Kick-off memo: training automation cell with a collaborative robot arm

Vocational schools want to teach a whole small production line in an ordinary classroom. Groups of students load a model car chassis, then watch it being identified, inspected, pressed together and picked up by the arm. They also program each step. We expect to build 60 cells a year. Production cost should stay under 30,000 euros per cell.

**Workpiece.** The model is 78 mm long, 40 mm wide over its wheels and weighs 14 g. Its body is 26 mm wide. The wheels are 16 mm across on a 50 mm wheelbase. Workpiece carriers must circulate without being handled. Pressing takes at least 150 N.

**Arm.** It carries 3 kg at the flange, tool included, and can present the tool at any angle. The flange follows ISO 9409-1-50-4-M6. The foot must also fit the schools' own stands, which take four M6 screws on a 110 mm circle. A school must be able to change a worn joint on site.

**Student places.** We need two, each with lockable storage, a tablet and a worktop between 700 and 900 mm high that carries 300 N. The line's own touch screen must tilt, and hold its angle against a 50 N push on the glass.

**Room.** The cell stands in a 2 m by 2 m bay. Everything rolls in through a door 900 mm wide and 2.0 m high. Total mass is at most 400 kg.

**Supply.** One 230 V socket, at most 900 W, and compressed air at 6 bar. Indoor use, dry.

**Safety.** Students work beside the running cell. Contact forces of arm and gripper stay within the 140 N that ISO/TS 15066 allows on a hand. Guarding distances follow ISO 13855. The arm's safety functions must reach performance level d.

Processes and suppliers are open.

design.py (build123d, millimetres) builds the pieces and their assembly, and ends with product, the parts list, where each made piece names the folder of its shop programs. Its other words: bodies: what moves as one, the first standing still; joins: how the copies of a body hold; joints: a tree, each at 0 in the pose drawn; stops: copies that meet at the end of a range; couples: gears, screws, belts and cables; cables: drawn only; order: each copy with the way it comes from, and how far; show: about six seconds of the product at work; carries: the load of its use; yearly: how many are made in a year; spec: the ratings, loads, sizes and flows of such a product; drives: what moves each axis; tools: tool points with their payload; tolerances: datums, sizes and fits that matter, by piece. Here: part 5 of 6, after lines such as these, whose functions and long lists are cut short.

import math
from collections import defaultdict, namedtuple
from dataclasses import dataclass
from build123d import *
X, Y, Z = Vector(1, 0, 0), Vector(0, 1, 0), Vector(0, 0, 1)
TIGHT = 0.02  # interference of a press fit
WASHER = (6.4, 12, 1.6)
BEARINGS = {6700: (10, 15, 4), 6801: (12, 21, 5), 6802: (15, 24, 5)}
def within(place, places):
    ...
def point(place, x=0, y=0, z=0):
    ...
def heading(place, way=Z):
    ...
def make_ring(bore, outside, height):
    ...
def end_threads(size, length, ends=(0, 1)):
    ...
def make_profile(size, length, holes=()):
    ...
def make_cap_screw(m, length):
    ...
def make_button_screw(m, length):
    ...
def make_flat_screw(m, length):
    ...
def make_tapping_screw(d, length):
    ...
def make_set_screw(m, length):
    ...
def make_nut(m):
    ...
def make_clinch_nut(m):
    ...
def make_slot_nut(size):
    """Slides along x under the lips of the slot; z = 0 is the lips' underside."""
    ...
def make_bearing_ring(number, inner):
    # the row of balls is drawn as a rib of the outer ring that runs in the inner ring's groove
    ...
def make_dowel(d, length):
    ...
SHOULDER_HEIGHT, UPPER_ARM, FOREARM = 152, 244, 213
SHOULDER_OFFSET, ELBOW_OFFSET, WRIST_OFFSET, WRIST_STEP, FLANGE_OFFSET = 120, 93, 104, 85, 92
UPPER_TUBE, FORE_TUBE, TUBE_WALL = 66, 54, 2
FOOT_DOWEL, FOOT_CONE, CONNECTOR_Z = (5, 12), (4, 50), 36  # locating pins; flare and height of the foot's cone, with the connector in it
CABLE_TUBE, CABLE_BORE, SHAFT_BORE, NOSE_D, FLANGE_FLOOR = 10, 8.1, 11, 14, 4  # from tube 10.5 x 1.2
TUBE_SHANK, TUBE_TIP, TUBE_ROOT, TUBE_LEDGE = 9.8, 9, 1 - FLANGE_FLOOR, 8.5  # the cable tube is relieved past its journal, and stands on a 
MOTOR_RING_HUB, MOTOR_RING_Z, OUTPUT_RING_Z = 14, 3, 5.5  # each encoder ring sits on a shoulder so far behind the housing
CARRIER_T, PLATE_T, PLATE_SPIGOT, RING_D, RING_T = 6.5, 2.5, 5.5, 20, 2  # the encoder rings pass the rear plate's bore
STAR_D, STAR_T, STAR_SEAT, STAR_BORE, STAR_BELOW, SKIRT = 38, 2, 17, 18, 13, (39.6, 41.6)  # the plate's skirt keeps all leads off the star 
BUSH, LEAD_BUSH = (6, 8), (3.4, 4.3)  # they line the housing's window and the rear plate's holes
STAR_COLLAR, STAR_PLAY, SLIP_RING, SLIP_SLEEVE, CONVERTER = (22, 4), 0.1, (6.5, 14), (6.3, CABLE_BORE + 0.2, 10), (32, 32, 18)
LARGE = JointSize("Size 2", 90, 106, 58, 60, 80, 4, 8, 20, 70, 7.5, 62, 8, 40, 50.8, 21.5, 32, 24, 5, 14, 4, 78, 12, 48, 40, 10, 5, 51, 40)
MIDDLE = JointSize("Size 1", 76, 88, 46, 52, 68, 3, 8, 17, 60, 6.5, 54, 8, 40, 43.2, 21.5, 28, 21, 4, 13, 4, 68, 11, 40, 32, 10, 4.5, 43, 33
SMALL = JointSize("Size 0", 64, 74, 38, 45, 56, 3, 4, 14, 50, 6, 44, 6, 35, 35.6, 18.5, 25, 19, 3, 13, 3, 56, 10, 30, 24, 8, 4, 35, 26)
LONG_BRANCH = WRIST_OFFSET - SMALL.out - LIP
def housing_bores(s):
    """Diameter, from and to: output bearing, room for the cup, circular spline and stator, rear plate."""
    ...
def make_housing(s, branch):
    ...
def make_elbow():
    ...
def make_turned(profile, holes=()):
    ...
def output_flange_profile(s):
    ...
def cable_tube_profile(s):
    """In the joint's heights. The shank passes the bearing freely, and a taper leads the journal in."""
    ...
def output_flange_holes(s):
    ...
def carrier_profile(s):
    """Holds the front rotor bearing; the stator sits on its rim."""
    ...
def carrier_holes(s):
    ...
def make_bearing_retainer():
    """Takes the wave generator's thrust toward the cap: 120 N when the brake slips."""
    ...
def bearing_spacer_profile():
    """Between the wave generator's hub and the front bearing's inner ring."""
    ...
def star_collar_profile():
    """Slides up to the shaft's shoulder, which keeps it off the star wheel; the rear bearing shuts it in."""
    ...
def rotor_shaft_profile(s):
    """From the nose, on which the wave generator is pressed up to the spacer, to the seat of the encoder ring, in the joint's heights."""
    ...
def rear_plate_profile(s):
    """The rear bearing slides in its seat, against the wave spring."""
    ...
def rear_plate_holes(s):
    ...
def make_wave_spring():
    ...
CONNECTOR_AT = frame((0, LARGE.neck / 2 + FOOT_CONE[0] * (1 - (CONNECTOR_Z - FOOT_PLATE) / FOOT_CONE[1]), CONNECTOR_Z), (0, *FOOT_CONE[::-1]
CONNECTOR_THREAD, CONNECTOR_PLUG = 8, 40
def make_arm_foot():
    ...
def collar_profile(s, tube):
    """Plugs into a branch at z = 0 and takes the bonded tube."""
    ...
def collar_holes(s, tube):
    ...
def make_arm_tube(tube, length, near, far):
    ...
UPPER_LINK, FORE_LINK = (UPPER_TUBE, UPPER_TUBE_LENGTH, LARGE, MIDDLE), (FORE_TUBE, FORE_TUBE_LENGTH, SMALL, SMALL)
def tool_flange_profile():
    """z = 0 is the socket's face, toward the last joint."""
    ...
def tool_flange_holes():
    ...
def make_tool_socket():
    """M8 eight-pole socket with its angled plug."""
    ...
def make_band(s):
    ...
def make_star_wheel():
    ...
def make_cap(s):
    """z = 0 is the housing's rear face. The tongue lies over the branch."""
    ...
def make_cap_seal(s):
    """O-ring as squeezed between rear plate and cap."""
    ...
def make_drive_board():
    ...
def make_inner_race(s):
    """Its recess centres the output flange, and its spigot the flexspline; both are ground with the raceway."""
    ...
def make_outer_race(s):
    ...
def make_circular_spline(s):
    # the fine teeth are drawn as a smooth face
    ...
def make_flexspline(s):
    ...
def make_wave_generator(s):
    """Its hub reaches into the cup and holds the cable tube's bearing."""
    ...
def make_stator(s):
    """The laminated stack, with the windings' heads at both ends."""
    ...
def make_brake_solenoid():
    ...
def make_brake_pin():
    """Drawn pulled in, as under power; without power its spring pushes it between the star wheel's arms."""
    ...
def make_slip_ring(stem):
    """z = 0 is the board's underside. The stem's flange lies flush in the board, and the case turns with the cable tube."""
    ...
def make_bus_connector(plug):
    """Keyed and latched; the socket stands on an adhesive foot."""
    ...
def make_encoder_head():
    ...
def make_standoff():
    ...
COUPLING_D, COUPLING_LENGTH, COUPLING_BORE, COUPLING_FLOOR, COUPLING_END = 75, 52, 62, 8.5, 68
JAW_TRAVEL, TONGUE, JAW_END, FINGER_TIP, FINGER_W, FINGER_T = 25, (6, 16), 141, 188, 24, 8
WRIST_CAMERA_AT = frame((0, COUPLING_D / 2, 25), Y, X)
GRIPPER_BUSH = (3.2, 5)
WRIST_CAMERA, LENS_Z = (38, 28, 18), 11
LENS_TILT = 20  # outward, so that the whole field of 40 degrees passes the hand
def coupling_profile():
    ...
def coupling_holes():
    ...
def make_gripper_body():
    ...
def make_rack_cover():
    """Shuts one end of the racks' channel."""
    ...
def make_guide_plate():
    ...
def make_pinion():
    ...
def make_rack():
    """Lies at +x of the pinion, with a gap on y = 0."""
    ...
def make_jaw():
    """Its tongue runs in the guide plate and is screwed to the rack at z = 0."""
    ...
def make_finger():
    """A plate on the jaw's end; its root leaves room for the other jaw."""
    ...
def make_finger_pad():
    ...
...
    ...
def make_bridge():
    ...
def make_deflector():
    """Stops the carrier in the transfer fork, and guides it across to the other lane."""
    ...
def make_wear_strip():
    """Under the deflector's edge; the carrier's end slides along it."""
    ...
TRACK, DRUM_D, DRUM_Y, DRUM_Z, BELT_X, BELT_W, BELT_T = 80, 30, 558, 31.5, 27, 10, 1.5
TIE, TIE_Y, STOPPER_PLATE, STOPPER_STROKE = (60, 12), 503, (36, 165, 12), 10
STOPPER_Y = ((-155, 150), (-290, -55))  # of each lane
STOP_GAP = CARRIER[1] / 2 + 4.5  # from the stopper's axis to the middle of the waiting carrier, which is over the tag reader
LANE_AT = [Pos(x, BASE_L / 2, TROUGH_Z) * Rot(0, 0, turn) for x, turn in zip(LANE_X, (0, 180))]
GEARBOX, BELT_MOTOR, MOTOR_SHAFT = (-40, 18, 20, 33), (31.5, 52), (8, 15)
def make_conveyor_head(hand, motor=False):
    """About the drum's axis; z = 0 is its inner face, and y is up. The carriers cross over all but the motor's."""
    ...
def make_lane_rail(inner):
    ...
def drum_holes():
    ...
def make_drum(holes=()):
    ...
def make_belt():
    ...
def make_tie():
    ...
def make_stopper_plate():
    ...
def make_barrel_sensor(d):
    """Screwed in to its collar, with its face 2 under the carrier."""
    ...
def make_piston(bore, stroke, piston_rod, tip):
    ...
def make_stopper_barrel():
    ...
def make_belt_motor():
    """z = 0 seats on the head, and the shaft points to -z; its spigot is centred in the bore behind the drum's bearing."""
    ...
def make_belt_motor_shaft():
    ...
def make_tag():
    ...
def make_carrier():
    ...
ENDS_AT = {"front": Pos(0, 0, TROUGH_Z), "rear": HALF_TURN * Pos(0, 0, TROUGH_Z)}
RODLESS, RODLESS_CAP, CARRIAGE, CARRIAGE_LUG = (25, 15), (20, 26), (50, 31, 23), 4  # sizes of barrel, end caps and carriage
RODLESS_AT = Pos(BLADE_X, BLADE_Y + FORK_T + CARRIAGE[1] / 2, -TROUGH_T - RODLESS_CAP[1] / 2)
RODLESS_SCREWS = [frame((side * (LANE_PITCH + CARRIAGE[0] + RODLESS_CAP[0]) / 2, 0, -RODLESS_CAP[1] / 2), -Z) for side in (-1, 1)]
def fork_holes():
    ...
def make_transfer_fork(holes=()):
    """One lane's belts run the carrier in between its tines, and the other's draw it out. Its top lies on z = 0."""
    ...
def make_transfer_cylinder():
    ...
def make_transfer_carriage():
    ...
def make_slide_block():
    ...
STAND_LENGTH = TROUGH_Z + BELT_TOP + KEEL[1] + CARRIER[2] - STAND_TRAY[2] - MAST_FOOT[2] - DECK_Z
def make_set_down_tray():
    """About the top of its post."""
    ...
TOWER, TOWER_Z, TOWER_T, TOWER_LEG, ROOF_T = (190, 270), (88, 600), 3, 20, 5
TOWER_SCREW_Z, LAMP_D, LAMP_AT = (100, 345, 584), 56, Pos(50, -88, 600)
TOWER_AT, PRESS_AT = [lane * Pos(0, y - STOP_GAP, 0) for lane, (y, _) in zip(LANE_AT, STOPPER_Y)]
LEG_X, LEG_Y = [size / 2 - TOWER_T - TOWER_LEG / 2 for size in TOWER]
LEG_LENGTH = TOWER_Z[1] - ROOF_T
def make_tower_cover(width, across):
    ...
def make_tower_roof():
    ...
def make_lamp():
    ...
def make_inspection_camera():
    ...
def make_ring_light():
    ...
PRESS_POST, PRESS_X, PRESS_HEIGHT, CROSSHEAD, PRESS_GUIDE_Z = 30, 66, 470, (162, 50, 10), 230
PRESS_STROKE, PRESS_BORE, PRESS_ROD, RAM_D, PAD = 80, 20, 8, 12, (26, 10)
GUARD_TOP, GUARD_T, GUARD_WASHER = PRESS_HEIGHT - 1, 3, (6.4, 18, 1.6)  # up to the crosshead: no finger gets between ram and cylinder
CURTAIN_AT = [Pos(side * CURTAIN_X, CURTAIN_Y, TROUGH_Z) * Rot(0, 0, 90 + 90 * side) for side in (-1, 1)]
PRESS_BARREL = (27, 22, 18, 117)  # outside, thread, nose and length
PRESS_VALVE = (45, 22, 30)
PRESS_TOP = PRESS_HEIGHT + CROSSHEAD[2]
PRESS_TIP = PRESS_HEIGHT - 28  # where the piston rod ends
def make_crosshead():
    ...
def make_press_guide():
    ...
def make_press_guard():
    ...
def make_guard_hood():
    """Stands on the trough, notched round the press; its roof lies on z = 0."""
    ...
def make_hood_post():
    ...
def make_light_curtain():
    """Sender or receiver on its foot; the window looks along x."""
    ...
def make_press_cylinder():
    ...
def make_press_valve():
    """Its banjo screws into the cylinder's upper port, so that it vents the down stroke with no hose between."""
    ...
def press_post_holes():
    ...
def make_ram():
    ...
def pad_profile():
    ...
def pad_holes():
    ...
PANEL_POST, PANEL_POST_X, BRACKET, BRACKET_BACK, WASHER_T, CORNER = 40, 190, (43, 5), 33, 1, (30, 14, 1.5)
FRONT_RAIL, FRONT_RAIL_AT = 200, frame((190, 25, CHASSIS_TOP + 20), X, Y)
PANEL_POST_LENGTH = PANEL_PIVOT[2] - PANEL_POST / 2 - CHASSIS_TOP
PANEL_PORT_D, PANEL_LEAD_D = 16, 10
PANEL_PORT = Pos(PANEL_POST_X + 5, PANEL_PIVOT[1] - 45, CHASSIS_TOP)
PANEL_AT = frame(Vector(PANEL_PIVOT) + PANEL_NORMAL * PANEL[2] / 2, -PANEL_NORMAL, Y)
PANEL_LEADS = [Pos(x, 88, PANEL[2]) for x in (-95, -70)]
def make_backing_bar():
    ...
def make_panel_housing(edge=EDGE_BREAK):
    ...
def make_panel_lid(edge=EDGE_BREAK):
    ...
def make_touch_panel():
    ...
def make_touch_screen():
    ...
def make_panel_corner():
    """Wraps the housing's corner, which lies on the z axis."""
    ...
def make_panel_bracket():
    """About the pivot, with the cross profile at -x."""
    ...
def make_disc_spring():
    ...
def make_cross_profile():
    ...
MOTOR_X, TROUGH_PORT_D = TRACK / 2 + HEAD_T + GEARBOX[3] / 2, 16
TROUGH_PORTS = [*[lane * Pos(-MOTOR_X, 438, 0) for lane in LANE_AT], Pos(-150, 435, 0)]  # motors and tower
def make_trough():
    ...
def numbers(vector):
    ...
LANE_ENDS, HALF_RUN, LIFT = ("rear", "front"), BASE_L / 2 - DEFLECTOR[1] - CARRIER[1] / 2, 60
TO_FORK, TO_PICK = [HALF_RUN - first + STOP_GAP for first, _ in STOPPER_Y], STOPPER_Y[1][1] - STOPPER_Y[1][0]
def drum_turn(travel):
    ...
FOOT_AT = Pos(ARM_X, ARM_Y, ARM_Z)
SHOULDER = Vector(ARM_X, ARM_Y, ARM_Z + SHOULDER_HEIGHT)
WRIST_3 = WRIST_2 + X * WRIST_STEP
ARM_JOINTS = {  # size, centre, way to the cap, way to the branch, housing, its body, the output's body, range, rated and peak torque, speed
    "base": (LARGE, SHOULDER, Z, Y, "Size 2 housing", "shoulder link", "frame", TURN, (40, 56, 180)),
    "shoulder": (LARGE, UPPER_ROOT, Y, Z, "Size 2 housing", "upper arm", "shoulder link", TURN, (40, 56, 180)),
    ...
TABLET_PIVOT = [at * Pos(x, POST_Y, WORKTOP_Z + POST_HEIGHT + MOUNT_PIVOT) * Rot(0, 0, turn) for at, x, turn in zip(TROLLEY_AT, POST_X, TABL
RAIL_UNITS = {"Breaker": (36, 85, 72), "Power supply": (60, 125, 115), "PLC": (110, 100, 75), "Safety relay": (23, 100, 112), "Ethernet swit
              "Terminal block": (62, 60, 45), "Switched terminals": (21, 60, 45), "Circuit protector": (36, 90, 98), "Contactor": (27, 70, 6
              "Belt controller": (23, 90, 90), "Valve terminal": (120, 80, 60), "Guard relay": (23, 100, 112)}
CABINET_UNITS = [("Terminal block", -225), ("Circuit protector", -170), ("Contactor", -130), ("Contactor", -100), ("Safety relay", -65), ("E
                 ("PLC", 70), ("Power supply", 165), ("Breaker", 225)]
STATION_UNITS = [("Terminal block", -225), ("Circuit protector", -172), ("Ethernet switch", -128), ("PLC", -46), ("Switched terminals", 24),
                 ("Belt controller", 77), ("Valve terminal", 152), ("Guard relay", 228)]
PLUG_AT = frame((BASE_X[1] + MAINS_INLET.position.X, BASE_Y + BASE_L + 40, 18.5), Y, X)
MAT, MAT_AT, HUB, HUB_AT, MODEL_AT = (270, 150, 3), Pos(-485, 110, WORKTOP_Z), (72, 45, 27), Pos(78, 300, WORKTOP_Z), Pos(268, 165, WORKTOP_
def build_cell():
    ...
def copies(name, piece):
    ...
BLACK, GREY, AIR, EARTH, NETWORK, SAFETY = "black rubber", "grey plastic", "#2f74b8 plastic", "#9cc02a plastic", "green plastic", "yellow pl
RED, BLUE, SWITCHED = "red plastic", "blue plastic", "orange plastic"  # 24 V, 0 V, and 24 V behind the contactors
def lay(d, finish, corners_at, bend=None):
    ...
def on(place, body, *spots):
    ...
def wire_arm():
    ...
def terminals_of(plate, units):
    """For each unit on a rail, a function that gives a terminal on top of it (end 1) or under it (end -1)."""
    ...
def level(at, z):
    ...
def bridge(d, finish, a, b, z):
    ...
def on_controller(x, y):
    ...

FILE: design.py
def wire_cabinet():
    terminals, protector, first, second, relay, switch, plc, supply, breaker = terminals_of(CABINET_PLATE_AT, CABINET_UNITS)
    station_terminals, _, station_switch, _, switched, *_ = terminals_of(STATION_PLATE_AT, STATION_UNITS)
    floor, port, inlet = CABINET_PLATE_AT.position.Z, CABINET_PORT.position, point(BASE_AT[1] * MAINS_INLET)
    isolator, way_in = Vector(ISOLATOR_X, BASE_Y + 35, ISOLATOR_Z), port + Vector(-5.5, 0, 0)
    lay(CORD_D, BLACK, [PLUG_AT.position, level(inlet, PLUG_AT.position.Z), level(inlet, 520), level(way_in, 520), level(way_in, ISOLATOR_Z),
                        (way_in.X, isolator.Y, ISOLATOR_Z), isolator - X * 24])
    # the breaker is fed from above, and both its loads leave from below
    bridge(5, GREY, isolator + Z * 28, breaker(8), floor + 240)
    bridge(4, GREY, breaker(-8, 25, -1), supply(10, 25, -1), floor + 40)
    # 24 V and 0 V
    bridge(4, RED, supply(-15, 66), protector(-12, 66), floor + 225)
    bridge(4, BLUE, supply(-15, 28), terminals(-8, 28), floor + 235)
    bridge(3, RED, protector(-12, 23), terminals(10, 23), floor + 190)
    for k, unit in enumerate((relay, switch, plc)):
        bridge(3, RED, protector(12 - 6 * k, 36), unit(0, 36), floor + 192 + 8 * k)
        bridge(3, BLUE, terminals(24 - 7 * k, 15), unit(0, 15), floor + 192 + 8 * k)
    bridge(4, NETWORK, switch(10, 48), plc(-35, 48), floor + 200)
    # the stop circuit: buttons and reset to the relay, the relay to both contactors' coils and mirror contacts, and 24 V through both contactors
    for d, finish, button, x, depth, z in ((4, SAFETY, LID_STOP_AT, -5, 75, 245), (3, GREY, RESET_AT, 5, 73, 215)):
        end, back = relay(x, depth), point(button, 0, 0, -42)
        lay(d, finish, [back, (back.X, end.Y - 10, back.Z), (back.X - 45, end.Y - 10, floor + z), level(end, floor + z), end])
    for k, contactor in enumerate((second, first)):
        bridge(4, GREY, relay(8 * k - 6, 20, -1), contactor(-5, 20, -1), floor + 55 - 8 * k)
    bridge(3, RED, protector(0, 40, -1), first(-5, 40, -1), floor + 62)
    bridge(3, SWITCHED, first(-2, 22), second(2, 22), floor + 176)
    # earth
    bridge(3, EARTH, isolator + Vector(-15, 0, 28), terminals(0, 20), floor + 250)
    bridge(3, EARTH, terminals(-10, 12, -1), supply(-10, 12, -1), floor + 30)
    shell, lid, start = point(SHELL_EARTH, *LUG_END), point(LID_EARTH, *LUG_END), terminals(-20, 29.5)
    bridge(3, EARTH, terminals(-20, 25, -1), shell, floor + 35)
    lay(3, EARTH, [start, level(start, lid.Z), (lid.X, start.Y, lid.Z), lid])
    bridge(3, EARTH, on_controller(-195, 120), point(BASE_AT[1] * PAN_EARTH, *LUG_END), 470)
    # down through the deck: mains, earth, stop contacts and network to the arm controller; supply, network, stop loop and switched 24 V to the station
    for d, finish, start, offset, z, end in ((6, GREY, breaker(0, 45, -1), (4, 5), 28, on_controller(-150, -180)),
                                             (3, EARTH, terminals(-28, 16, -1), (-7.3, 6.8), 72, on_controller(-180, -180)),
                                             (4, GREY, relay(5, 70, -1), (6.5, -1), 42, on_controller(-110, -180)),
                                             (4, NETWORK, switch(-10, 58, -1), (-2, 8.5), 51, on_controller(-70, -180))):
        drop = port + Vector(*offset)
        lay(d, finish, [start, level(start, floor + z), level(drop, floor + z), level(drop, 560 + 2 * z), level(end, 560 + 2 * z), end])
    for d, finish, start, offset, z, y, end in ((6, GREY, terminals(0, 25, -1), (2, -6.3), 62, 0, station_terminals(-24)),
                                                (4, NETWORK, switch(10, 30, -1), (-4, -8.5), 20, 30, station_switch(-14, 54)),
                                                (5, SAFETY, relay(-5, 52, -1), (7.8, -5.8), 35, 10, station_terminals(-15)),
                                                (4, SWITCHED, second(6, 40, -1), (9, 3.5), 21, 20, switched(6, 28))):
        drop, y = port + Vector(*offset), HAND_HOLE.Y + y
        lay(d, finish, [start, level(start, floor + z), level(drop, floor + z), level(drop, 700), (drop.X - 60, y, 700), (drop.X - 60, y, HAND_HOLE.Z),
                        (end.X + 60, y, HAND_HOLE.Z), level(end, HAND_HOLE.Z), end])


def wire_deck():
    """Arm, pendant and mast camera, by the rear port to the arm controller."""
    def down(d, offset, z, plug, *run):
        drop = REAR_PORT.position + Vector(*offset)
        lay(d, BLACK, [*run, level(drop, run[-1].Z), level(drop, z), level(plug, z), plug])

    connector, pendant = FOOT_AT * CONNECTOR_AT, point(PENDANT_AT, 0, PENDANT[1] / 2, PENDANT[2] / 2)
    down(8, (0, -6), 640, on_controller(-150, 180), point(connector, 0, 0, CONNECTOR_PLUG), point(connector, 0, 0, 2 * CONNECTOR_PLUG))
    lying = [Vector(ARM_X + x, y, DECK_Z + z) for x, y, z in ((210, pendant.Y + 60, 4), (140, ARM_Y - 100, 4), (140, ARM_Y + 140, 4), (70, REAR_PORT.position.Y, 30))]
    down(7, (5.5, 3.5), 620, on_controller(-70, 210), pendant, pendant - X * 55, *lying)
    camera, slot = Vector(MAST_X + MAST / 2 + HEAD_BRACKET[2] + BALL_HEAD + 11, MAST_Y, MAST_HEAD_Z + 43), MAST_Y + MAST / 2 - 7
    mast = [Vector(MAST_X, slot + y, z) for y, z in ((12, MAST_TOP + 20), (12, MAST_TOP - 10), (0, MAST_TOP - 40), (0, DECK_Z + 64), (12, DECK_Z + 44), (12, DECK_Z + 14))]
    down(3, (-5, 6), 600, on_controller(-110, 210), camera, level(camera, MAST_TOP + 20), *mast, mast[-1] - X * 80)


def wire_station():
    terminals, protector, switch, plc, switched, *belts, valves, guard = terminals_of(STATION_PLATE_AT, STATION_UNITS)
    station, floor, levels = BASE_AT[0], STATION_PLATE_AT.position.Z, (432 + 5.5 * k for k in range(36))
    bridge(3, RED, terminals(20, 20), protector(-10, 20), floor + 188)
    for k, unit in enumerate((switch, plc)):
        bridge(3, RED, protector(10 - 8 * k, 19), unit(-8, 19), floor + 192 + 7 * k)
    for k, unit in enumerate((switch, plc, *belts, valves, guard)):
        bridge(3, BLUE, terminals(27 - 6 * k, 14), unit(0, 14), floor + 192 + 7 * k)
    for k, unit in enumerate((*belts, valves, guard)):
        bridge(3, SWITCHED, switched(4 - 4 * k, 19), unit(6, 19), floor + 188 + 7 * k)
        bridge(3, GREY, plc(42 - 14 * k, 30, -1), unit(0, 30, -1), floor + 59 - 8 * k)
    bridge(4, NETWORK, switch(0, 45, -1), plc(-35, 45, -1), floor + 55)
    air = station * AIR_UNIT_AT
    inlet = point(air, *AIR_INLET)
    drop = level(inlet + X * 45, CORD_D / 2)
    lay(CORD_D, AIR, [drop + Y * 60, drop, level(drop, inlet.Z), inlet])
    bridge(3, EARTH, terminals(-27, 18), point(station * PAN_EARTH, *LUG_END), 425)

    def from_below(d, finish, start, *above):
        """Up from a unit, across the base on a level of its own, and up to the first point above."""
        z = next(levels)
        lay(d, finish, [start, level(start, z), level(above[0], z), *above])

    inputs = iter([plc(x, depth) for depth in (25, 37, 49) for x in (-45, -30, 12, 27, 45)])
    outlets = iter([valves(x, depth) for depth in (26, 36) for x in range(-50, 20, 14)])
    from_below(6, AIR, valves(44, 35), point(air, 0, 0, -110), point(air, 0, 0, -12))
    for end in ENDS_AT.values():
        cylinder = station * end * RODLESS_AT
        for d, finish, start, x in (*[(4, AIR, next(outlets), cap.position.X) for cap in RODLESS_SCREWS], (3, BLACK, next(inputs), 0)):
            from_below(d, finish, start, point(cylinder, x, 48, -4), point(cylinder, x, RODLESS[0] / 2, -4))
    for k, stick in enumerate(within(station, CURTAIN_AT)):
        from_below(4, SAFETY, guard(0, 30 + 15 * k), point(stick))
    for k, lane in enumerate(within(station, LANE_AT)):
        for y in (-TIE_Y, TIE_Y, *[stop - STOP_GAP for stop in STOPPER_Y[k]]):
            from_below(3, BLACK, next(inputs), point(lane, 0, y, 1))
        for y in STOPPER_Y[k]:
            from_below(4, AIR, next(outlets), point(lane, 0, y, 1))
        tail = point(lane, -MOTOR_X, DRUM_Y + GEARBOX[0] - BELT_MOTOR[1], DRUM_Z)
        from_below(4, GREY, belts[k](4, 40), point(station * TROUGH_PORTS[k], 0, 0, DRUM_Z), tail)
    tower, port, lamp = station * TOWER_AT, point(station * TROUGH_PORTS[2]), LAMP_AT.position
    for d, finish, start, offset, run in ((3, BLACK, next(inputs), (0, 3.5), [(0, 50, LEG_LENGTH - 25), (0, 15, LEG_LENGTH - 25)]),
                                          (4, NETWORK, switch(0, 40), (3.5, 0), [(-15, 0, LEG_LENGTH - 15)]),
                                          (3, BLACK, next(inputs), (-3.5, 0), [(-62, 8, LEG_LENGTH - 94), (-44.3, 8, LEG_LENGTH - 94)]),
                                          (3, BLACK, next(inputs), (0, -3.5), [(-70, lamp.Y, LEG_LENGTH - 55), (lamp.X, lamp.Y, LEG_LENGTH - 55), lamp - Z * 14])):
        run = [point(tower, *spot) for spot in run]
        from_below(d, finish, start, level(port + Vector(*offset), run[0].Z), *run)
    press, port, barrel = station * PRESS_AT, point(station * PRESS_PORT), PRESS_BARREL[0] / 2
    valve = barrel + 5 + PRESS_VALVE[2]
    for d, finish, start, offset, out, z in ((4, AIR, next(outlets), (-3.5, 0), barrel, 13), (3, BLACK, next(inputs), (0, 3.5), barrel, 55),
                                             (3, SAFETY, guard(0, 60), (0, -3.5), valve, 80), (4, AIR, next(outlets), (3.5, 0), valve, 100)):
        end = point(press, -out, 0, PRESS_TOP + z)
        from_below(d, finish, start, level(port + Vector(*offset), end.Z), end)
    # the three buttons' two channels are looped in series at the terminals
    for k, button in enumerate(within(station, [*CONSOLE_STOPS, PANEL_STOP_AT])):
        behind = point(button, 0, 0, -90)
        from_below(4, SAFETY, terminals(8 * k - 6, 28), *[behind - Vector(80, 50, 0)] * (k == 2), behind, point(button, 0, 0, -42))
    for k, (finish, start, lead) in enumerate(zip((NETWORK, GREY), (switch(12, 54), protector(10, 50)), PANEL_LEADS)):
        riser, back = point(station * PANEL_PORT, 0, 7 * k - 3.5, 0), station * PANEL_AT * lead
        from_below(5, finish, start, level(riser, riser.Z + 120), point(back, 0, 0, 70), *on(back, "touch panel", (0, 0, 20), (0, 0, -12), (0, -28, -41)))


def wire_tablets():
    hub, gap = point(HUB_AT, 0, HUB[1] / 2, HUB[2] / 2), WORKTOP_D + 8
    for k, hand in enumerate(("left", "right")):
        post, slot = TROLLEY_AT[k] * Pos(POST_X[k], POST_Y, WORKTOP_Z) * Rot(0, 0, LEAD_TURN[k]), point(TROLLEY_AT[k], 0, 0, GRIP_Z)
        side, plug, hole, enters = TABLET[0] / 2 - 2, hub + X * (24 * k - 24), point(post * POST_LEAD), (130, 250)[k]
        down_post = [point(post, x, 0, z) for x, z in ((-35, enters + 25), (4 - POST / 2, enters), (4 - POST / 2, POST_CLIP_Z - 12))]
        lay(3, "white plastic", [*on(TABLET_PIVOT[k] * TABLET_AT, f"{hand} tablet", (0, side, 9), (0, side * 1.3, 9)), *down_post, level(hole, hole.Z + 12),
                                 level(hole, slot.Z), (slot.X, TROLLEY_D - 20, slot.Z), (slot.X, gap, slot.Z), (plug.X, gap, slot.Z), (plug.X, gap, plug.Z), plug])
    between, end = sum(BASE_X) / 2, terminals_of(STATION_PLATE_AT, STATION_UNITS)[1](-8, 60)
    lay(3, GREY, [hub + X * 24, (hub.X + 24, gap + 6, hub.Z), (hub.X + 24, gap + 6, 762), (between, gap + 6, 762), (between, HAND_HOLE.Y - 30, 762),
                  (between, HAND_HOLE.Y - 30, HAND_HOLE.Z), (end.X, HAND_HOLE.Y - 30, HAND_HOLE.Z), level(end, HAND_HOLE.Z), end])


STATION_PLATE_AT = BASE_AT[0] * GEAR_PLATE_AT
HAND_HOLE = point(BASE_AT[0] * FLANK_AT * HAND_SLOTS[0])

build_cell()
for wire in (wire_arm, wire_cabinet, wire_deck, wire_station, wire_tablets):
    wire()

# the cell's work: the arm takes the pressed model from its carrier to the stand, while the next carrier comes round from the tower
JAWS_OPEN, JAWS_ON_MODEL = 50, 3.1
LENS_DROP = FINGER_TIP + LIFT - MODEL_CLEARANCE - MODEL[2] - WRIST_CAMERA_AT.position.Z - WRIST_CAMERA[1] / 2
LOOK_BACK = COUPLING_D / 2 + LENS_Z + LENS_DROP * math.tan(math.radians(LENS_TILT))  # from here the model lies on the wrist camera's axis


def upright(at, lift=0):
    """The arm's joints with the hand straight down and its finger tips so far over a place; the wrist camera is on that place's +y side."""
    wrist, aside = point(at, 0, 0, lift + FINGER_TIP + FLANGE_OFFSET) - SHOULDER, (WRIST_3 - SHOULDER).Y
    out = math.sqrt(wrist.X ** 2 + wrist.Y ** 2 - aside ** 2)
    span = math.hypot(out - WRIST_STEP, wrist.Z)
    corner = lambda a, b, opposite: math.degrees(math.acos((a * a + b * b - opposite * opposite) / (2 * a * b)))
    base = math.degrees(math.atan2(wrist.Y, wrist.X) - math.atan2(aside, out))
    shoulder = math.degrees(math.atan2(out - WRIST_STEP, wrist.Z)) - corner(UPPER_ARM, span, FOREARM)
    elbow = 90 - corner(UPPER_ARM, FOREARM, span)
    hand = math.degrees(math.atan2(heading(at, X).Y, heading(at, X).X))
    return dict(zip(ARM_JOINTS, [round(angle, 2) for angle in (base, shoulder, elbow, shoulder + elbow, 0, (hand - base + 180) % 360 - 180)]))


def belts(a, b=TO_PICK):
    return {"drive drum A": drum_turn(a), "drive drum B": drum_turn(b)}


def made(folder, material, finish, **more):
    return {"folder": folder, "material": material, "finish": finish, **more}


def bought(what, **more):
    return {"bought": what, **more}


def housing_tolerances(s):
    """The output face and the output bearing's seat locate the reducer's and the rear plate's bores."""
    race, _, *others = [[-d / 2, 0, (z0 + z1) / 2] for d, z0, z1 in housing_bores(s)]
    features = [{"at": race, "size": "H7", "ra": 1.6}] + [{"at": at, "size": "H7", "position": 0.04, "ra": 1.6} for at in others]
    return {"general": "ISO 2768-mK", "datums": [[-(s.d + s.race_d) / 4, 0, 0], race], "features": features}


def shaft_tolerances(s):
    """The nose's press fit in the wave generator's H7 bore carries the motor's torque."""
    journal, nose = [-BEARINGS[6802][0] / 2, 0, s.carrier_z + CARRIER_T / 2], [-NOSE_D / 2 - TIGHT, 0, s.spline_z + s.spline_w / 2]
    return {"general": "ISO 2768-mK", "datums": [[-8.2, 0, s.carrier_z + CARRIER_T], journal],
            "features": [{"at": at, "size": "js6", "ra": 0.8} for at in (journal, nose)]}


def thread(male, d, pitch, z0, z1):
    return [{"male": male, "d": d, "pitch": pitch, "from": [0, 0, z0], "to": [0, 0, z1]}]


def threads(holes):
    return [{"male": False, "d": h.tap, "pitch": h.pitch, "from": numbers(h.place.position), "to": numbers(point(h.place, 0, 0, -h.thread_depth))} for h in holes]


if __name__ == "__main__":
    assembly = Compound(children=[
        *copies("Trolley floor", make_trolley_floor()),  # Trolley floor
        *copies("Trolley side", make_trolley_side()),  # Trolley side
        *copies("Trolley back", make_trolley_back()),  # Trolley back
        *copies("Apron", make_apron()),  # Apron
        *copies("Shelf", make_shelf()),  # Shelf
        *copies("Left worktop", make_worktop(0)),  # Left worktop
        *copies("Right worktop", make_worktop(1)),  # Right worktop
        *copies("Door", make_door()),  # Door
        *copies("Marker plate", make_marker()),  # Marker plate
        *copies("Screen post", make_profile(POST, POST_LENGTH, end_threads(POST, POST_LENGTH))),  # Screen post
        *copies("Post plate", make_post_plate()),  # Post plate
        *copies("Trolley castor bar", make_castor_bar(*TROLLEY_CASTOR_BAR)),  # Trolley castor bar
        *copies("Ballast plate", make_ballast_plate()),  # Ballast plate
        *copies("Base castor bar", make_castor_bar(*BASE_CASTOR_BAR)),  # Base castor bar
        *copies("Docking sleeve", make_ring(*SLEEVE[::-1], DOCK_GAP)),  # Docking sleeve
        *copies("Docking bar", make_docking_bar()),  # Docking bar
        *copies("Bench mat", make_case(*MAT, 8)),  # Bench mat
        *copies("Model chassis", make_model_chassis()),  # Model chassis
        *copies("Trolley castor fork", make_castor_fork(TROLLEY_FLOOR - TROLLEY_BAR[1], 75, 10)),  # Trolley castor fork
        *copies("Trolley castor wheel", make_castor_wheel(TROLLEY_FLOOR - TROLLEY_BAR[1], 75)),  # Trolley castor wheel
        *copies("Base castor fork", make_castor_fork(BASE_FLOOR - BASE_BAR[1], 125, 12)),  # Base castor fork
        *copies("Base castor wheel", make_castor_wheel(BASE_FLOOR - BASE_BAR[1], 125)),  # Base castor wheel
        *copies("Door hinge leaf", make_hinge_leaf()),  # Door hinge leaf

        *copies("Door hinge tab", make_hinge_tab()),  # Door hinge tab
        *copies("Lock barrel", make_lock_barrel()),  # Lock barrel
        *copies("Lock plug", make_lock_plug()),  # Lock plug
        *copies("Lock nut", make_lock_nut()),  # Lock nut
        *copies("Lock cam", make_lock_cam()),  # Lock cam
        *copies("Tilt mount foot", make_mount_foot()),  # Tilt mount foot
        *copies("Tilt mount head", make_mount_head()),  # Tilt mount head
        *copies("Tablet", make_tablet()),  # Tablet
        *copies("Tablet screen", make_tablet_screen()),  # Tablet screen
        *copies("Parts bin", make_bin()),  # Parts bin
        *copies("Grip trim", make_edge_guard(GRIP_SLOT, SHEET)),  # Grip trim
        *copies("Post clip", make_post_clip()),  # Post clip
        *copies("Network hub", make_case(*HUB)),  # Network hub
        *copies("Base pan", make_base_pan()),  # Base pan
        *copies("Base top", make_base_top()),  # Base top
        *copies("Base end", make_base_end()),  # Base end
        *copies("Base flank", make_base_flank()),  # Base flank
        *copies("Foot bar", make_foot_bar()),  # Foot bar
        *copies("Port cover", make_port_cover()),  # Port cover
        *copies("Edge guard", make_edge_guard(HAND_SLOT, DOOR_SHEET)),  # Edge guard
        *copies("Earth stud", make_earth_stud()),  # Earth stud
        *copies("Earth lug", make_earth_lug()),  # Earth lug
        *copies("Earth nut", make_nut(5)),  # Earth nut
        *copies("Mains plug", make_mains_plug()),  # Mains plug
        *copies("Deck bush", make_ring(DECK_PORT - 3, DECK_PORT + 0.4, DECK_T + PAN_T)),  # Deck bush
        *copies("Levelling foot", make_levelling_foot()),  # Levelling foot
        *copies("Cable gland", make_gland()),  # Cable gland
        *copies("Blanking plug", make_blanking_plug()),  # Blanking plug
        *copies("Gland nut", make_gland_nut()),  # Gland nut
        *copies("Arm controller", make_controller()),  # Arm controller
        *copies("Teach pendant", make_pendant()),  # Teach pendant
        *copies("Pendant stop", make_pendant_stop()),  # Pendant stop
        *copies("Deck plank", make_plank(False)),  # Deck plank
        *copies("Deck plank with port", make_plank(True)),  # Deck plank with port
        *copies("Deck strap", make_deck_strap()),  # Deck strap
        *copies("Cabinet shell", make_cabinet_shell()),  # Cabinet shell
        *copies("Cabinet end", make_cabinet_end()),  # Cabinet end
        *copies("Cabinet lid", make_cabinet_lid()),  # Cabinet lid
        *copies("Mounting plate", make_mounting_plate()),  # Mounting plate
        *copies("Equipment rail", make_din_rail()),  # Equipment rail
        *copies("Breaker", make_rail_unit(*RAIL_UNITS["Breaker"])),  # Breaker
        *copies("Power supply", make_rail_unit(*RAIL_UNITS["Power supply"])),  # Power supply
        *copies("PLC", make_rail_unit(*RAIL_UNITS["PLC"])),  # PLC
        *copies("Safety relay", make_rail_unit(*RAIL_UNITS["Safety relay"])),  # Safety relay
        *copies("Ethernet switch", make_rail_unit(*RAIL_UNITS["Ethernet switch"])),  # Ethernet switch
        *copies("Terminal block", make_rail_unit(*RAIL_UNITS["Terminal block"])),  # Terminal block
        *copies("Switched terminals", make_rail_unit(*RAIL_UNITS["Switched terminals"])),  # Switched terminals
        *copies("Circuit protector", make_rail_unit(*RAIL_UNITS["Circuit protector"])),  # Circuit protector
        *copies("Contactor", make_rail_unit(*RAIL_UNITS["Contactor"])),  # Contactor
        *copies("Belt controller", make_rail_unit(*RAIL_UNITS["Belt controller"])),  # Belt controller
        *copies("Valve terminal", make_rail_unit(*RAIL_UNITS["Valve terminal"])),  # Valve terminal
        *copies("Guard relay", make_rail_unit(*RAIL_UNITS["Guard relay"])),  # Guard relay
        *copies("Filter regulator", make_air_unit()),  # Filter regulator
        *copies("Isolator plate", make_isolator_plate()),  # Isolator plate
        *copies("Isolator knob", make_isolator_knob()),  # Isolator knob
        *copies("Isolator body", make_isolator_body()),  # Isolator body
        *copies("Pedestal column", make_column()),  # Pedestal column
        *copies("Pedestal foot", make_pedestal_plate(False)),  # Pedestal foot
        *copies("Pedestal top", make_pedestal_plate(True)),  # Pedestal top
        *copies("Arm connector", make_arm_connector()),  # Arm connector
        *copies("Mast", make_profile(MAST, MAST_LENGTH, end_threads(MAST, MAST_LENGTH, (0,)))),  # Mast
        *copies("Mast foot", make_mast_foot()),  # Mast foot
        *copies("Profile cap", make_profile_cap()),  # Profile cap
        *copies("Head bracket", make_head_bracket()),  # Head bracket
        *copies("Ball head", make_ball_head()),  # Ball head
        *copies("Mast camera", make_mast_camera()),  # Mast camera
        *copies("Trough", make_trough()),  # Trough
        *copies("Console", make_console()),  # Console
        *copies("Chassis cover", make_cover()),  # Chassis cover
        *copies("Chassis front", make_chassis_end(0)),  # Chassis front
        *copies("Chassis rear", make_chassis_end(1)),  # Chassis rear
        *copies("Emergency stop", make_stop_button()),  # Emergency stop
        *copies("Stop contacts", make_contact_block()),  # Stop contacts
        *copies("Reset button", make_reset_button()),  # Reset button
        *copies("Reset contacts", make_contact_block()),  # Reset contacts
        *copies("Lane bridge", make_bridge()),  # Lane bridge
        *copies("Deflector", make_deflector()),  # Deflector
        *copies("Wear strip", make_wear_strip()),  # Wear strip
        *copies("Lane rail", make_lane_rail(False)),  # Lane rail
        *copies("Inner lane rail", make_lane_rail(True)),  # Inner lane rail
        *copies("Slide block", make_slide_block()),  # Slide block
        *copies("Transfer fork", make_transfer_fork(fork_holes())),  # Transfer fork
        *copies("Transfer cylinder", make_transfer_cylinder()),  # Transfer cylinder
        *copies("Transfer carriage", make_transfer_carriage()),  # Transfer carriage
        *copies("Set-down post", make_profile(MAST, STAND_LENGTH, end_threads(MAST, STAND_LENGTH))),  # Set-down post
        *copies("Set-down tray", make_set_down_tray()),  # Set-down tray
        *copies("Motor head", make_conveyor_head(-1, True)),  # Motor head
        *copies("Right head", make_conveyor_head(1)),  # Right head
        *copies("Left head", make_conveyor_head(-1)),  # Left head
        *copies("Drive drum", make_drum(drum_holes())),  # Drive drum
        *copies("Idle drum", make_drum()),  # Idle drum
        *copies("Lane tie", make_tie()),  # Lane tie
        *copies("Stopper plate", make_stopper_plate()),  # Stopper plate
        *copies("Carrier", make_carrier()),  # Carrier
        *copies("Drum bearing outer ring", make_bearing_ring(6801, False)),  # Drum bearing outer ring
        *copies("Drum bearing inner ring", make_bearing_ring(6801, True)),  # Drum bearing inner ring
        *copies("Tube bearing outer ring", make_bearing_ring(6700, False)),  # Tube bearing outer ring
        *copies("Tube bearing inner ring", make_bearing_ring(6700, True)),  # Tube bearing inner ring
        *copies("Rotor bearing outer ring", make_bearing_ring(6802, False)),  # Rotor bearing outer ring
        *copies("Rotor bearing inner ring", make_bearing_ring(6802, True)),  # Rotor bearing inner ring
        *copies("Wave spring", make_wave_spring()),  # Wave spring
        *copies("Belt", make_belt()),  # Belt
        *copies("Belt motor", make_belt_motor()),  # Belt motor
        *copies("Belt motor shaft", make_belt_motor_shaft()),  # Belt motor shaft
        *copies("End sensor", make_barrel_sensor(8)),  # End sensor
        *copies("Tag reader", make_barrel_sensor(18)),  # Tag reader
        *copies("Carrier tag", make_tag()),  # Carrier tag
        *copies("Stopper cylinder", make_stopper_barrel()),  # Stopper cylinder
        *copies("Stopper pin", make_piston(16, STOPPER_STROKE, 8, 5)),  # Stopper pin
        *copies("Tower roof", make_tower_roof()),  # Tower roof
        *copies("Tower leg", make_profile(TOWER_LEG, LEG_LENGTH, end_threads(TOWER_LEG, LEG_LENGTH))),  # Tower leg
        *copies("Tower front", make_tower_cover(TOWER[0], LEG_X)),  # Tower front
        *copies("Tower side", make_tower_cover(TOWER[1] - 2 * TOWER_T - 0.4, LEG_Y)),  # Tower side
        *copies("Result lamp", make_lamp()),  # Result lamp
        *copies("Inspection camera", make_inspection_camera()),  # Inspection camera
        *copies("Ring light", make_ring_light()),  # Ring light
        *copies("Crosshead", make_crosshead()),  # Crosshead
        *copies("Press upright", make_profile(PRESS_POST, PRESS_HEIGHT, press_post_holes())),  # Press upright
        *copies("Press guide", make_press_guide()),  # Press guide
        *copies("Press guard", make_press_guard()),  # Press guard
        *copies("Guard hood", make_guard_hood()),  # Guard hood
        *copies("Hood post", make_hood_post()),  # Hood post
        *copies("Light curtain sender", make_light_curtain()),  # Light curtain sender
        *copies("Light curtain receiver", make_light_curtain()),  # Light curtain receiver
        *copies("Press safety valve", make_press_valve()),  # Press safety valve
        *copies("Guard washer", make_ring(*GUARD_WASHER)),  # Guard washer
        *copies("Press ram", make_ram()),  # Press ram
        *copies("Press pad", make_turned(pad_profile(), pad_holes())),  # Press pad
        *copies("Press cylinder", make_press_cylinder()),  # Press cylinder
        *copies("Press piston", make_piston(PRESS_BORE, PRESS_STROKE + 4, PRESS_ROD, PRESS_TOP - PRESS_TIP)),  # Press piston
        *copies("Front rail", make_profile(40, FRONT_RAIL)),  # Front rail
        *copies("Panel post", make_profile(PANEL_POST, PANEL_POST_LENGTH, end_threads(PANEL_POST, PANEL_POST_LENGTH))),  # Panel post
        *copies("Backing bar", make_backing_bar()),  # Backing bar
        *copies("Cross profile", make_cross_profile()),  # Cross profile
        *copies("Panel housing", make_panel_housing()),  # Panel housing
        *copies("Panel lid", make_panel_lid()),  # Panel lid
        *copies("Panel corner", make_panel_corner()),  # Panel corner
        *copies("Panel bracket", make_panel_bracket()),  # Panel bracket
        *copies("Friction washer", make_ring(6.4, 30, WASHER_T)),  # Friction washer
        *copies("Disc spring", make_disc_spring()),  # Disc spring
        *copies("Touch panel", make_touch_panel()),  # Touch panel
        *copies("Touch screen", make_touch_screen()),  # Touch screen
        *copies("Arm foot", make_arm_foot()),  # Arm foot
        *copies("Size 0 long housing", make_housing(SMALL, LONG_BRANCH)),  # Size 0 long housing
        *copies("Elbow bend", make_elbow()),  # Elbow bend
        *copies("Upper arm tube", make_arm_tube(*UPPER_LINK)),  # Upper arm tube
        *copies("Forearm tube", make_arm_tube(*FORE_LINK)),  # Forearm tube
        *copies("Tool flange", make_turned(tool_flange_profile(), tool_flange_holes())),  # Tool flange
        *copies("Size 2 housing", make_housing(LARGE, LARGE.branch)),  # Size 2 housing
        *copies("Size 2 output flange", make_turned(output_flange_profile(LARGE), output_flange_holes(LARGE))),  # Size 2 output flange
        *copies("Size 2 stator carrier", make_turned(carrier_profile(LARGE), carrier_holes(LARGE))),  # Size 2 stator carrier
        *copies("Size 2 rotor shaft", make_turned(rotor_shaft_profile(LARGE))),  # Size 2 rotor shaft
        *copies("Size 2 rear plate", make_turned(rear_plate_profile(LARGE), rear_plate_holes(LARGE))),  # Size 2 rear plate
        *copies("Size 2 cable tube", make_turned(cable_tube_profile(LARGE))),  # Size 2 cable tube
        *copies("Size 2 collar", make_turned(collar_profile(LARGE, UPPER_TUBE), collar_holes(LARGE, UPPER_TUBE))),  # Size 2 collar
        *copies("Size 2 cap", make_cap(LARGE)),  # Size 2 cap
        *copies("Size 2 band", make_band(LARGE)),  # Size 2 band
        *copies("Size 2 circular spline", make_circular_spline(LARGE)),  # Size 2 circular spline
        *copies("Size 2 flexspline", make_flexspline(LARGE)),  # Size 2 flexspline
        *copies("Size 2 wave generator", make_wave_generator(LARGE)),  # Size 2 wave generator
        *copies("Size 2 output bearing outer ring", make_outer_race(LARGE)),  # Size 2 output bearing outer ring
        *copies("Size 2 output bearing inner ring", make_inner_race(LARGE)),  # Size 2 output bearing inner ring
        *copies("Size 2 stator", make_stator(LARGE)),  # Size 2 stator
        *copies("Size 2 rotor", make_ring(LARGE.rotor_bore, LARGE.air_gap - 1.2, LARGE.stack)),  # Size 2 rotor
        *copies("Size 2 cap seal", make_cap_seal(LARGE)),  # Size 2 cap seal
        *copies("Size 1 housing", make_housing(MIDDLE, MIDDLE.branch)),  # Size 1 housing
        *copies("Size 1 output flange", make_turned(output_flange_profile(MIDDLE), output_flange_holes(MIDDLE))),  # Size 1 output flange
        *copies("Size 1 stator carrier", make_turned(carrier_profile(MIDDLE), carrier_holes(MIDDLE))),  # Size 1 stator carrier
        *copies("Size 1 rotor shaft", make_turned(rotor_shaft_profile(MIDDLE))),  # Size 1 rotor shaft
        *copies("Size 1 rear plate", make_turned(rear_plate_profile(MIDDLE), rear_plate_holes(MIDDLE))),  # Size 1 rear plate
        *copies("Size 1 cable tube", make_turned(cable_tube_profile(MIDDLE))),  # Size 1 cable tube
        *copies("Size 1 collar", make_turned(collar_profile(MIDDLE, UPPER_TUBE), collar_holes(MIDDLE, UPPER_TUBE))),  # Size 1 collar
        *copies("Size 1 cap", make_cap(MIDDLE)),  # Size 1 cap
        *copies("Size 1 band", make_band(MIDDLE)),  # Size 1 band
        *copies("Size 1 circular spline", make_circular_spline(MIDDLE)),  # Size 1 circular spline
        *copies("Size 1 flexspline", make_flexspline(MIDDLE)),  # Size 1 flexspline
        *copies("Size 1 wave generator", make_wave_generator(MIDDLE)),  # Size 1 wave generator
        *copies("Size 1 output bearing outer ring", make_outer_race(MIDDLE)),  # Size 1 output bearing outer ring
        *copies("Size 1 output bearing inner ring", make_inner_race(MIDDLE)),  # Size 1 output bearing inner ring
        *copies("Size 1 stator", make_stator(MIDDLE)),  # Size 1 stator
        *copies("Size 1 rotor", make_ring(MIDDLE.rotor_bore, MIDDLE.air_gap - 1.2, MIDDLE.stack)),  # Size 1 rotor
        *copies("Size 1 cap seal", make_cap_seal(MIDDLE)),  # Size 1 cap seal
        *copies("Size 0 housing", make_housing(SMALL, SMALL.branch)),  # Size 0 housing
        *copies("Size 0 output flange", make_turned(output_flange_profile(SMALL), output_flange_holes(SMALL))),  # Size 0 output flange
        *copies("Size 0 stator carrier", make_turned(carrier_profile(SMALL), carrier_holes(SMALL))),  # Size 0 stator carrier
        *copies("Size 0 rotor shaft", make_turned(rotor_shaft_profile(SMALL))),  # Size 0 rotor shaft
        *copies("Size 0 rear plate", make_turned(rear_plate_profile(SMALL), rear_plate_holes(SMALL))),  # Size 0 rear plate
        *copies("Size 0 cable tube", make_turned(cable_tube_profile(SMALL))),  # Size 0 cable tube
        *copies("Size 0 collar", make_turned(collar_profile(SMALL, FORE_TUBE), collar_holes(SMALL, FORE_TUBE))),  # Size 0 collar
        *copies("Size 0 cap", make_cap(SMALL)),  # Size 0 cap
        *copies("Size 0 band", make_band(SMALL)),  # Size 0 band
        *copies("Size 0 circular spline", make_circular_spline(SMALL)),  # Size 0 circular spline
        *copies("Size 0 flexspline", make_flexspline(SMALL)),  # Size 0 flexspline
        *copies("Size 0 wave generator", make_wave_generator(SMALL)),  # Size 0 wave generator
        *copies("Size 0 output bearing outer ring", make_outer_race(SMALL)),  # Size 0 output bearing outer ring
        *copies("Size 0 output bearing inner ring", make_inner_race(SMALL)),  # Size 0 output bearing inner ring
        *copies("Size 0 stator", make_stator(SMALL)),  # Size 0 stator
        *copies("Size 0 rotor", make_ring(SMALL.rotor_bore, SMALL.air_gap - 1.2, SMALL.stack)),  # Size 0 rotor
        *copies("Size 0 cap seal", make_cap_seal(SMALL)),  # Size 0 cap seal
        *copies("Size 2 brake friction ring", make_ring(STAR_SEAT, STAR_BORE + TIGHT, STAR_T)),  # Size 2 brake friction ring
        *copies("Size 1 brake friction ring", make_ring(STAR_SEAT, STAR_BORE + TIGHT, STAR_T)),  # Size 1 brake friction ring
        *copies("Size 0 brake friction ring", make_ring(STAR_SEAT, STAR_BORE + TIGHT, STAR_T)),  # Size 0 brake friction ring
        *copies("Star wheel collar", make_turned(star_collar_profile())),  # Star wheel collar
        *copies("Bearing retainer", make_bearing_retainer()),  # Bearing retainer
        *copies("Bearing spacer", make_turned(bearing_spacer_profile())),  # Bearing spacer
        *copies("Brake star wheel", make_star_wheel()),  # Brake star wheel
        *copies("Brake solenoid", make_brake_solenoid()),  # Brake solenoid
        *copies("Brake pin", make_brake_pin()),  # Brake pin
        *copies("Motor encoder ring", make_ring(MOTOR_RING_HUB - TIGHT, RING_D, RING_T)),  # Motor encoder ring
        *copies("Output encoder ring", make_ring(TUBE_TIP, RING_D, RING_T)),  # Output encoder ring
        *copies("Encoder head", make_encoder_head()),  # Encoder head
        *copies("Board standoff", make_standoff()),  # Board standoff
        *copies("Long cable bush", make_ring(LEAD_BUSH[0], LEAD_BUSH[1] + 0.1, PLATE_SPIGOT + PLATE_T)),  # Long cable bush
        *copies("Short cable bush", make_ring(BUSH[0], BUSH[1] + 0.2, 3.5)),  # Short cable bush
        *copies("Small grommet", make_grommet(PANEL_LEAD_D)),  # Small grommet
        *copies("Large grommet", make_grommet(PANEL_PORT_D)),  # Large grommet
        *copies("Trough grommet", make_grommet(TROUGH_PORT_D, TROUGH_T)),  # Trough grommet
        *copies("Drive board", make_drive_board()),  # Drive board
        *copies("Slip ring case", make_slip_ring(False)),  # Slip ring case
        *copies("Slip ring stem", make_slip_ring(True)),  # Slip ring stem
        *copies("Slip ring sleeve", make_ring(*SLIP_SLEEVE)),  # Slip ring sleeve
        *copies("Bus socket", make_bus_connector(False)),  # Bus socket
        *copies("Bus plug", make_bus_connector(True)),  # Bus plug
        *copies("Tool converter", make_case(*CONVERTER)),  # Tool converter
        *copies("Gripper lead bush", make_ring(GRIPPER_BUSH[0], GRIPPER_BUSH[1] + 0.15, (COUPLING_D - COUPLING_BORE) / 2)),  # Gripper lead bush
        *copies("Tool plug", make_tool_socket()),  # Tool plug
        *copies("Dowel 6x12", make_dowel(6, 12)),  # Dowel 6x12
        *copies("Dowel 5x12", make_dowel(*FOOT_DOWEL)),  # Dowel 5x12
        *copies("Dowel 2x6", make_dowel(2, 6)),  # Dowel 2x6
        *copies("Dowel 2x12", make_dowel(2, 12)),  # Dowel 2x12
        *copies("Gripper coupling", make_turned(coupling_profile(), coupling_holes())),  # Gripper coupling
        *copies("Gripper body", make_gripper_body()),  # Gripper body
        *copies("Guide plate", make_guide_plate()),  # Guide plate
        *copies("Rack cover", make_rack_cover()),  # Rack cover
        *copies("Gripper pinion", make_pinion()),  # Gripper pinion
        *copies("Gripper rack", make_rack()),  # Gripper rack
        *copies("Gripper jaw", make_jaw()),  # Gripper jaw
        *copies("Gripper finger", make_finger()),  # Gripper finger
        *copies("Finger pad", make_finger_pad()),  # Finger pad
        *copies("Gripper motor", make_gripper_motor()),  # Gripper motor
        *copies("Gripper motor shaft", make_gripper_shaft()),  # Gripper motor shaft
        *copies("Wrist camera", make_wrist_camera()),  # Wrist camera
        *copies("Nut M5", make_nut(5)),  # Nut M5
        *copies("Nut M10", make_nut(10)),  # Nut M10
        *copies("Nut M12", make_nut(12)),  # Nut M12
        *copies("Nut M16", make_nut(16)),  # Nut M16
        *copies("Washer M6", make_ring(*WASHER)),  # Washer M6
        *copies("Clinch nut M6", make_clinch_nut(6)),  # Clinch nut M6
        *copies("Slot nut 20", make_slot_nut(20)),  # Slot nut 20
        *copies("Slot nut 30", make_slot_nut(30)),  # Slot nut 30
        *copies("Slot nut 40", make_slot_nut(40)),  # Slot nut 40
        *copies("Button screw M2.5x6 with thread lock", make_button_screw(2.5, 6)),  # Button screw M2.5x6 with thread lock
        *copies("Button screw M3x6 with thread lock", make_button_screw(3, 6)),  # Button screw M3x6 with thread lock
        *copies("Button screw M3x8 with nylon patch", make_button_screw(3, 8)),  # Button screw M3x8 with nylon patch
        *copies("Button screw M4x8", make_button_screw(4, 8)),  # Button screw M4x8
        *copies("Button screw M4x16 with thread lock", make_button_screw(4, 16)),  # Button screw M4x16 with thread lock
        *copies("Button screw M5x16", make_button_screw(5, 16)),  # Button screw M5x16
        *copies("Button screw M6x10", make_button_screw(6, 10)),  # Button screw M6x10
        *copies("Button screw M6x10 with thread lock", make_button_screw(6, 10)),  # Button screw M6x10 with thread lock
        *copies("Button screw M6x12", make_button_screw(6, 12)),  # Button screw M6x12
        *copies("Button screw M6x16", make_button_screw(6, 16)),  # Button screw M6x16
        *copies("Button screw M6x16 with thread lock", make_button_screw(6, 16)),  # Button screw M6x16 with thread lock
        *copies("Button screw M6x45", make_button_screw(6, 45)),  # Button screw M6x45
        *copies("Button screw M8x20", make_button_screw(8, 20)),  # Button screw M8x20
        *copies("Cap screw M2.5x8 with thread lock", make_cap_screw(2.5, 8)),  # Cap screw M2.5x8 with thread lock
        *copies("Cap screw M2.5x12 with thread lock", make_cap_screw(2.5, 12)),  # Cap screw M2.5x12 with thread lock
        *copies("Cap screw M3x8", make_cap_screw(3, 8)),  # Cap screw M3x8
        *copies("Cap screw M3x10 with thread lock", make_cap_screw(3, 10)),  # Cap screw M3x10 with thread lock
        *copies("Cap screw M3x35 with thread lock", make_cap_screw(3, 35)),  # Cap screw M3x35 with thread lock
        *copies("Cap screw M3x40 with thread lock", make_cap_screw(3, 40)),  # Cap screw M3x40 with thread lock
        *copies("Cap screw M4x10", make_cap_screw(4, 10)),  # Cap screw M4x10
        *copies("Cap screw M4x12 with thread lock", make_cap_screw(4, 12)),  # Cap screw M4x12 with thread lock
        *copies("Cap screw M4x30", make_cap_screw(4, 30)),  # Cap screw M4x30
        *copies("Cap screw M4x40", make_cap_screw(4, 40)),  # Cap screw M4x40
        *copies("Cap screw M5x12", make_cap_screw(5, 12)),  # Cap screw M5x12
        *copies("Cap screw M5x12 with thread lock", make_cap_screw(5, 12)),  # Cap screw M5x12 with thread lock
        *copies("Cap screw M5x16", make_cap_screw(5, 16)),  # Cap screw M5x16
        *copies("Cap screw M5x25", make_cap_screw(5, 25)),  # Cap screw M5x25
        *copies("Cap screw M6x12", make_cap_screw(6, 12)),  # Cap screw M6x12
        *copies("Cap screw M6x16", make_cap_screw(6, 16)),  # Cap screw M6x16
        *copies("Cap screw M6x16 with thread lock", make_cap_screw(6, 16)),  # Cap screw M6x16 with thread lock
        *copies("Cap screw M6x20", make_cap_screw(6, 20)),  # Cap screw M6x20
        *copies("Cap screw M6x20 with thread lock", make_cap_screw(6, 20)),  # Cap screw M6x20 with thread lock
        *copies("Cap screw M8x25", make_cap_screw(8, 25)),  # Cap screw M8x25
        *copies("Cap screw M8x45", make_cap_screw(8, 45)),  # Cap screw M8x45
        *copies("Cap screw M8x55", make_cap_screw(8, 55)),  # Cap screw M8x55
        *copies("Countersunk screw M3x8 with thread lock", make_flat_screw(3, 8)),  # Countersunk screw M3x8 with thread lock
        *copies("Countersunk screw M3x10 with thread lock", make_flat_screw(3, 10)),  # Countersunk screw M3x10 with thread lock
        *copies("Countersunk screw M3x10", make_flat_screw(3, 10)),  # Countersunk screw M3x10
        *copies("Countersunk screw M3x30 with thread lock", make_flat_screw(3, 30)),  # Countersunk screw M3x30 with thread lock
        *copies("Countersunk screw M4x10 with thread lock", make_flat_screw(4, 10)),  # Countersunk screw M4x10 with thread lock
        *copies("Countersunk screw M6x20 with thread lock", make_flat_screw(6, 20)),  # Countersunk screw M6x20 with thread lock
        *copies("Countersunk screw M8x30", make_flat_screw(8, 30)),  # Countersunk screw M8x30
        *copies("Set screw M4x10 with thread lock", make_set_screw(4, 10)),  # Set screw M4x10 with thread lock
        *copies("Tapping screw 4.2x9.5", make_tapping_screw(4.2, 9.5)),  # Tapping screw 4.2x9.5
        *copies("Tapping screw 4.2x13", make_tapping_screw(4.2, 13)),  # Tapping screw 4.2x13
        *copies("Tapping screw 4.2x19", make_tapping_screw(4.2, 19)),  # Tapping screw 4.2x19
        *copies("Tapping screw 4.2x25", make_tapping_screw(4.2, 25)),  # Tapping screw 4.2x25
        *copies("Tapping screw 4.8x13", make_tapping_screw(4.8, 13)),  # Tapping screw 4.8x13
    ])

product = {
    "name": "Training automation cell with a collaborative robot arm",
    "yearly": 60,
    "pieces": {
        "Trolley floor": made("trolley_floor", "steel DC01", "#7d8987 paint"),
        "Trolley side": made("trolley_side", "steel DC01", "#8c9a92 paint"),
        "Trolley back": made("trolley_back", "steel DC01", "#7d8987 paint"),
        "Apron": made("apron", "steel DC01", "#585c50 paint"),
        "Shelf": made("shelf", "steel DC01", "#7d8987 paint"),
        "Left worktop": made("left_worktop", "plywood", "#c9ccbb paint"),
        "Right worktop": made("right_worktop", "plywood", "#c9ccbb paint"),
        "Door": made("door", "acrylic", "#35363a plastic"),
        "Marker plate": made("marker_plate", "acrylic", "white plastic"),
        "Screen post": made("screen_post", "aluminium 6063-T6", "aluminium"),
        "Post plate": made("post_plate", "aluminium 6061-T6", "aluminium"),
        "Trolley castor bar": made("trolley_castor_bar", "mild steel S235", "#17171a paint"),
        "Ballast plate": made("ballast_plate", "mild steel S235", "#17171a paint", threads=threads(ballast_holes())),
        "Base castor bar": made("base_castor_bar", "mild steel S235", "#17171a paint"),
        "Docking sleeve": made("docking_sleeve", "aluminium 6061-T6", "aluminium"),
        "Docking bar": made("docking_bar", "mild steel S235", "#17171a paint"),
        "Bench mat": made("bench_mat", "rubber", "#3a3c3e rubber"),
        "Model chassis": bought("model car chassis 78 x 40, the workpiece", finish="black plastic", material="ABS", grams=14, prop=True),
        "Trolley castor fork": bought("swivel castor 75 mm with M10 stem", finish="zinc steel", material="steel", grams=220,
                                      threads=thread(True, 10, 1.5, 0, CASTOR_STEM)),
        "Trolley castor wheel": bought("swivel castor 75 mm with M10 stem", finish="black plastic", material="PA6", grams=130),
        "Base castor fork": bought("swivel castor 125 mm with M12 stem", finish="zinc steel", material="steel", grams=750,
                                   threads=thread(True, 12, 1.75, 0, CASTOR_STEM)),
        "Base castor wheel": bought("swivel castor 125 mm with M12 stem", finish="black plastic", material="PA6", grams=360),
        "Door hinge leaf": bought("glass door hinge 36 mm, 110 degrees", finish="black paint", material="zinc", grams=28),
        "Door hinge tab": bought("glass door hinge 36 mm, 110 degrees", finish="black paint", material="zinc", grams=18),
        "Lock barrel": bought("keyed quarter-turn cam lock 19 x 20, cam 30, with detent, keyed alike in pairs", finish="black paint", material="zinc", grams=39,
                              threads=thread(True, 19, 1, 0, -LOCK_LENGTH)),
        "Lock plug": bought("keyed quarter-turn cam lock 19 x 20, cam 30, with detent, keyed alike in pairs", finish="black paint", material="zinc", grams=19,
                            threads=threads(LOCK_THREAD)),
        "Lock nut": bought("lock nut M19 x 1", finish="zinc steel", material="steel", grams=3, threads=thread(False, 19, 1, -DOOR_T, -DOOR_T - LOCK_NUT)),
        "Lock cam": bought("cranked cam 30 for quarter-turn locks", finish="zinc steel", material="steel", grams=9),
        "Tilt mount foot": bought("tilt mount with torque hinge 4 N m, VESA 75", finish="black paint", material="aluminium", grams=70,
                                  threads=thread(True, 8, 1.25, -MOUNT_PIVOT, -MOUNT_PIVOT - 16)),
        "Tilt mount head": bought("tilt mount with torque hinge 4 N m, VESA 75", finish="black paint", material="aluminium", grams=110),
        "Tablet": bought("10 inch tablet in a rugged case, 5 V 10 W", finish="black plastic", material="PC", grams=520, threads=threads(TABLET_THREADS)),
        "Tablet screen": bought("10 inch tablet in a rugged case, 5 V 10 W", finish="#b9bca8 plastic", material="glass", grams=130),
        "Parts bin": bought("open-front storage bin 160 x 100 x 75", finish="#3c40b8 plastic", material="PP", grams=85, prop=True),
        "Grip trim": bought("oval rubber edge trim for a 160 x 48 hole", finish="#b4b8a8 rubber", material="rubber EPDM", grams=5),
        "Post clip": bought("cable clip for profile 30", finish="#c4c6c4 plastic", material="PA6", grams=5),
        "Network hub": bought("USB and network hub 24 V 25 W, with two charging ports 5 V 2 A", finish="#2c2c30 plastic", material="ABS", grams=70),
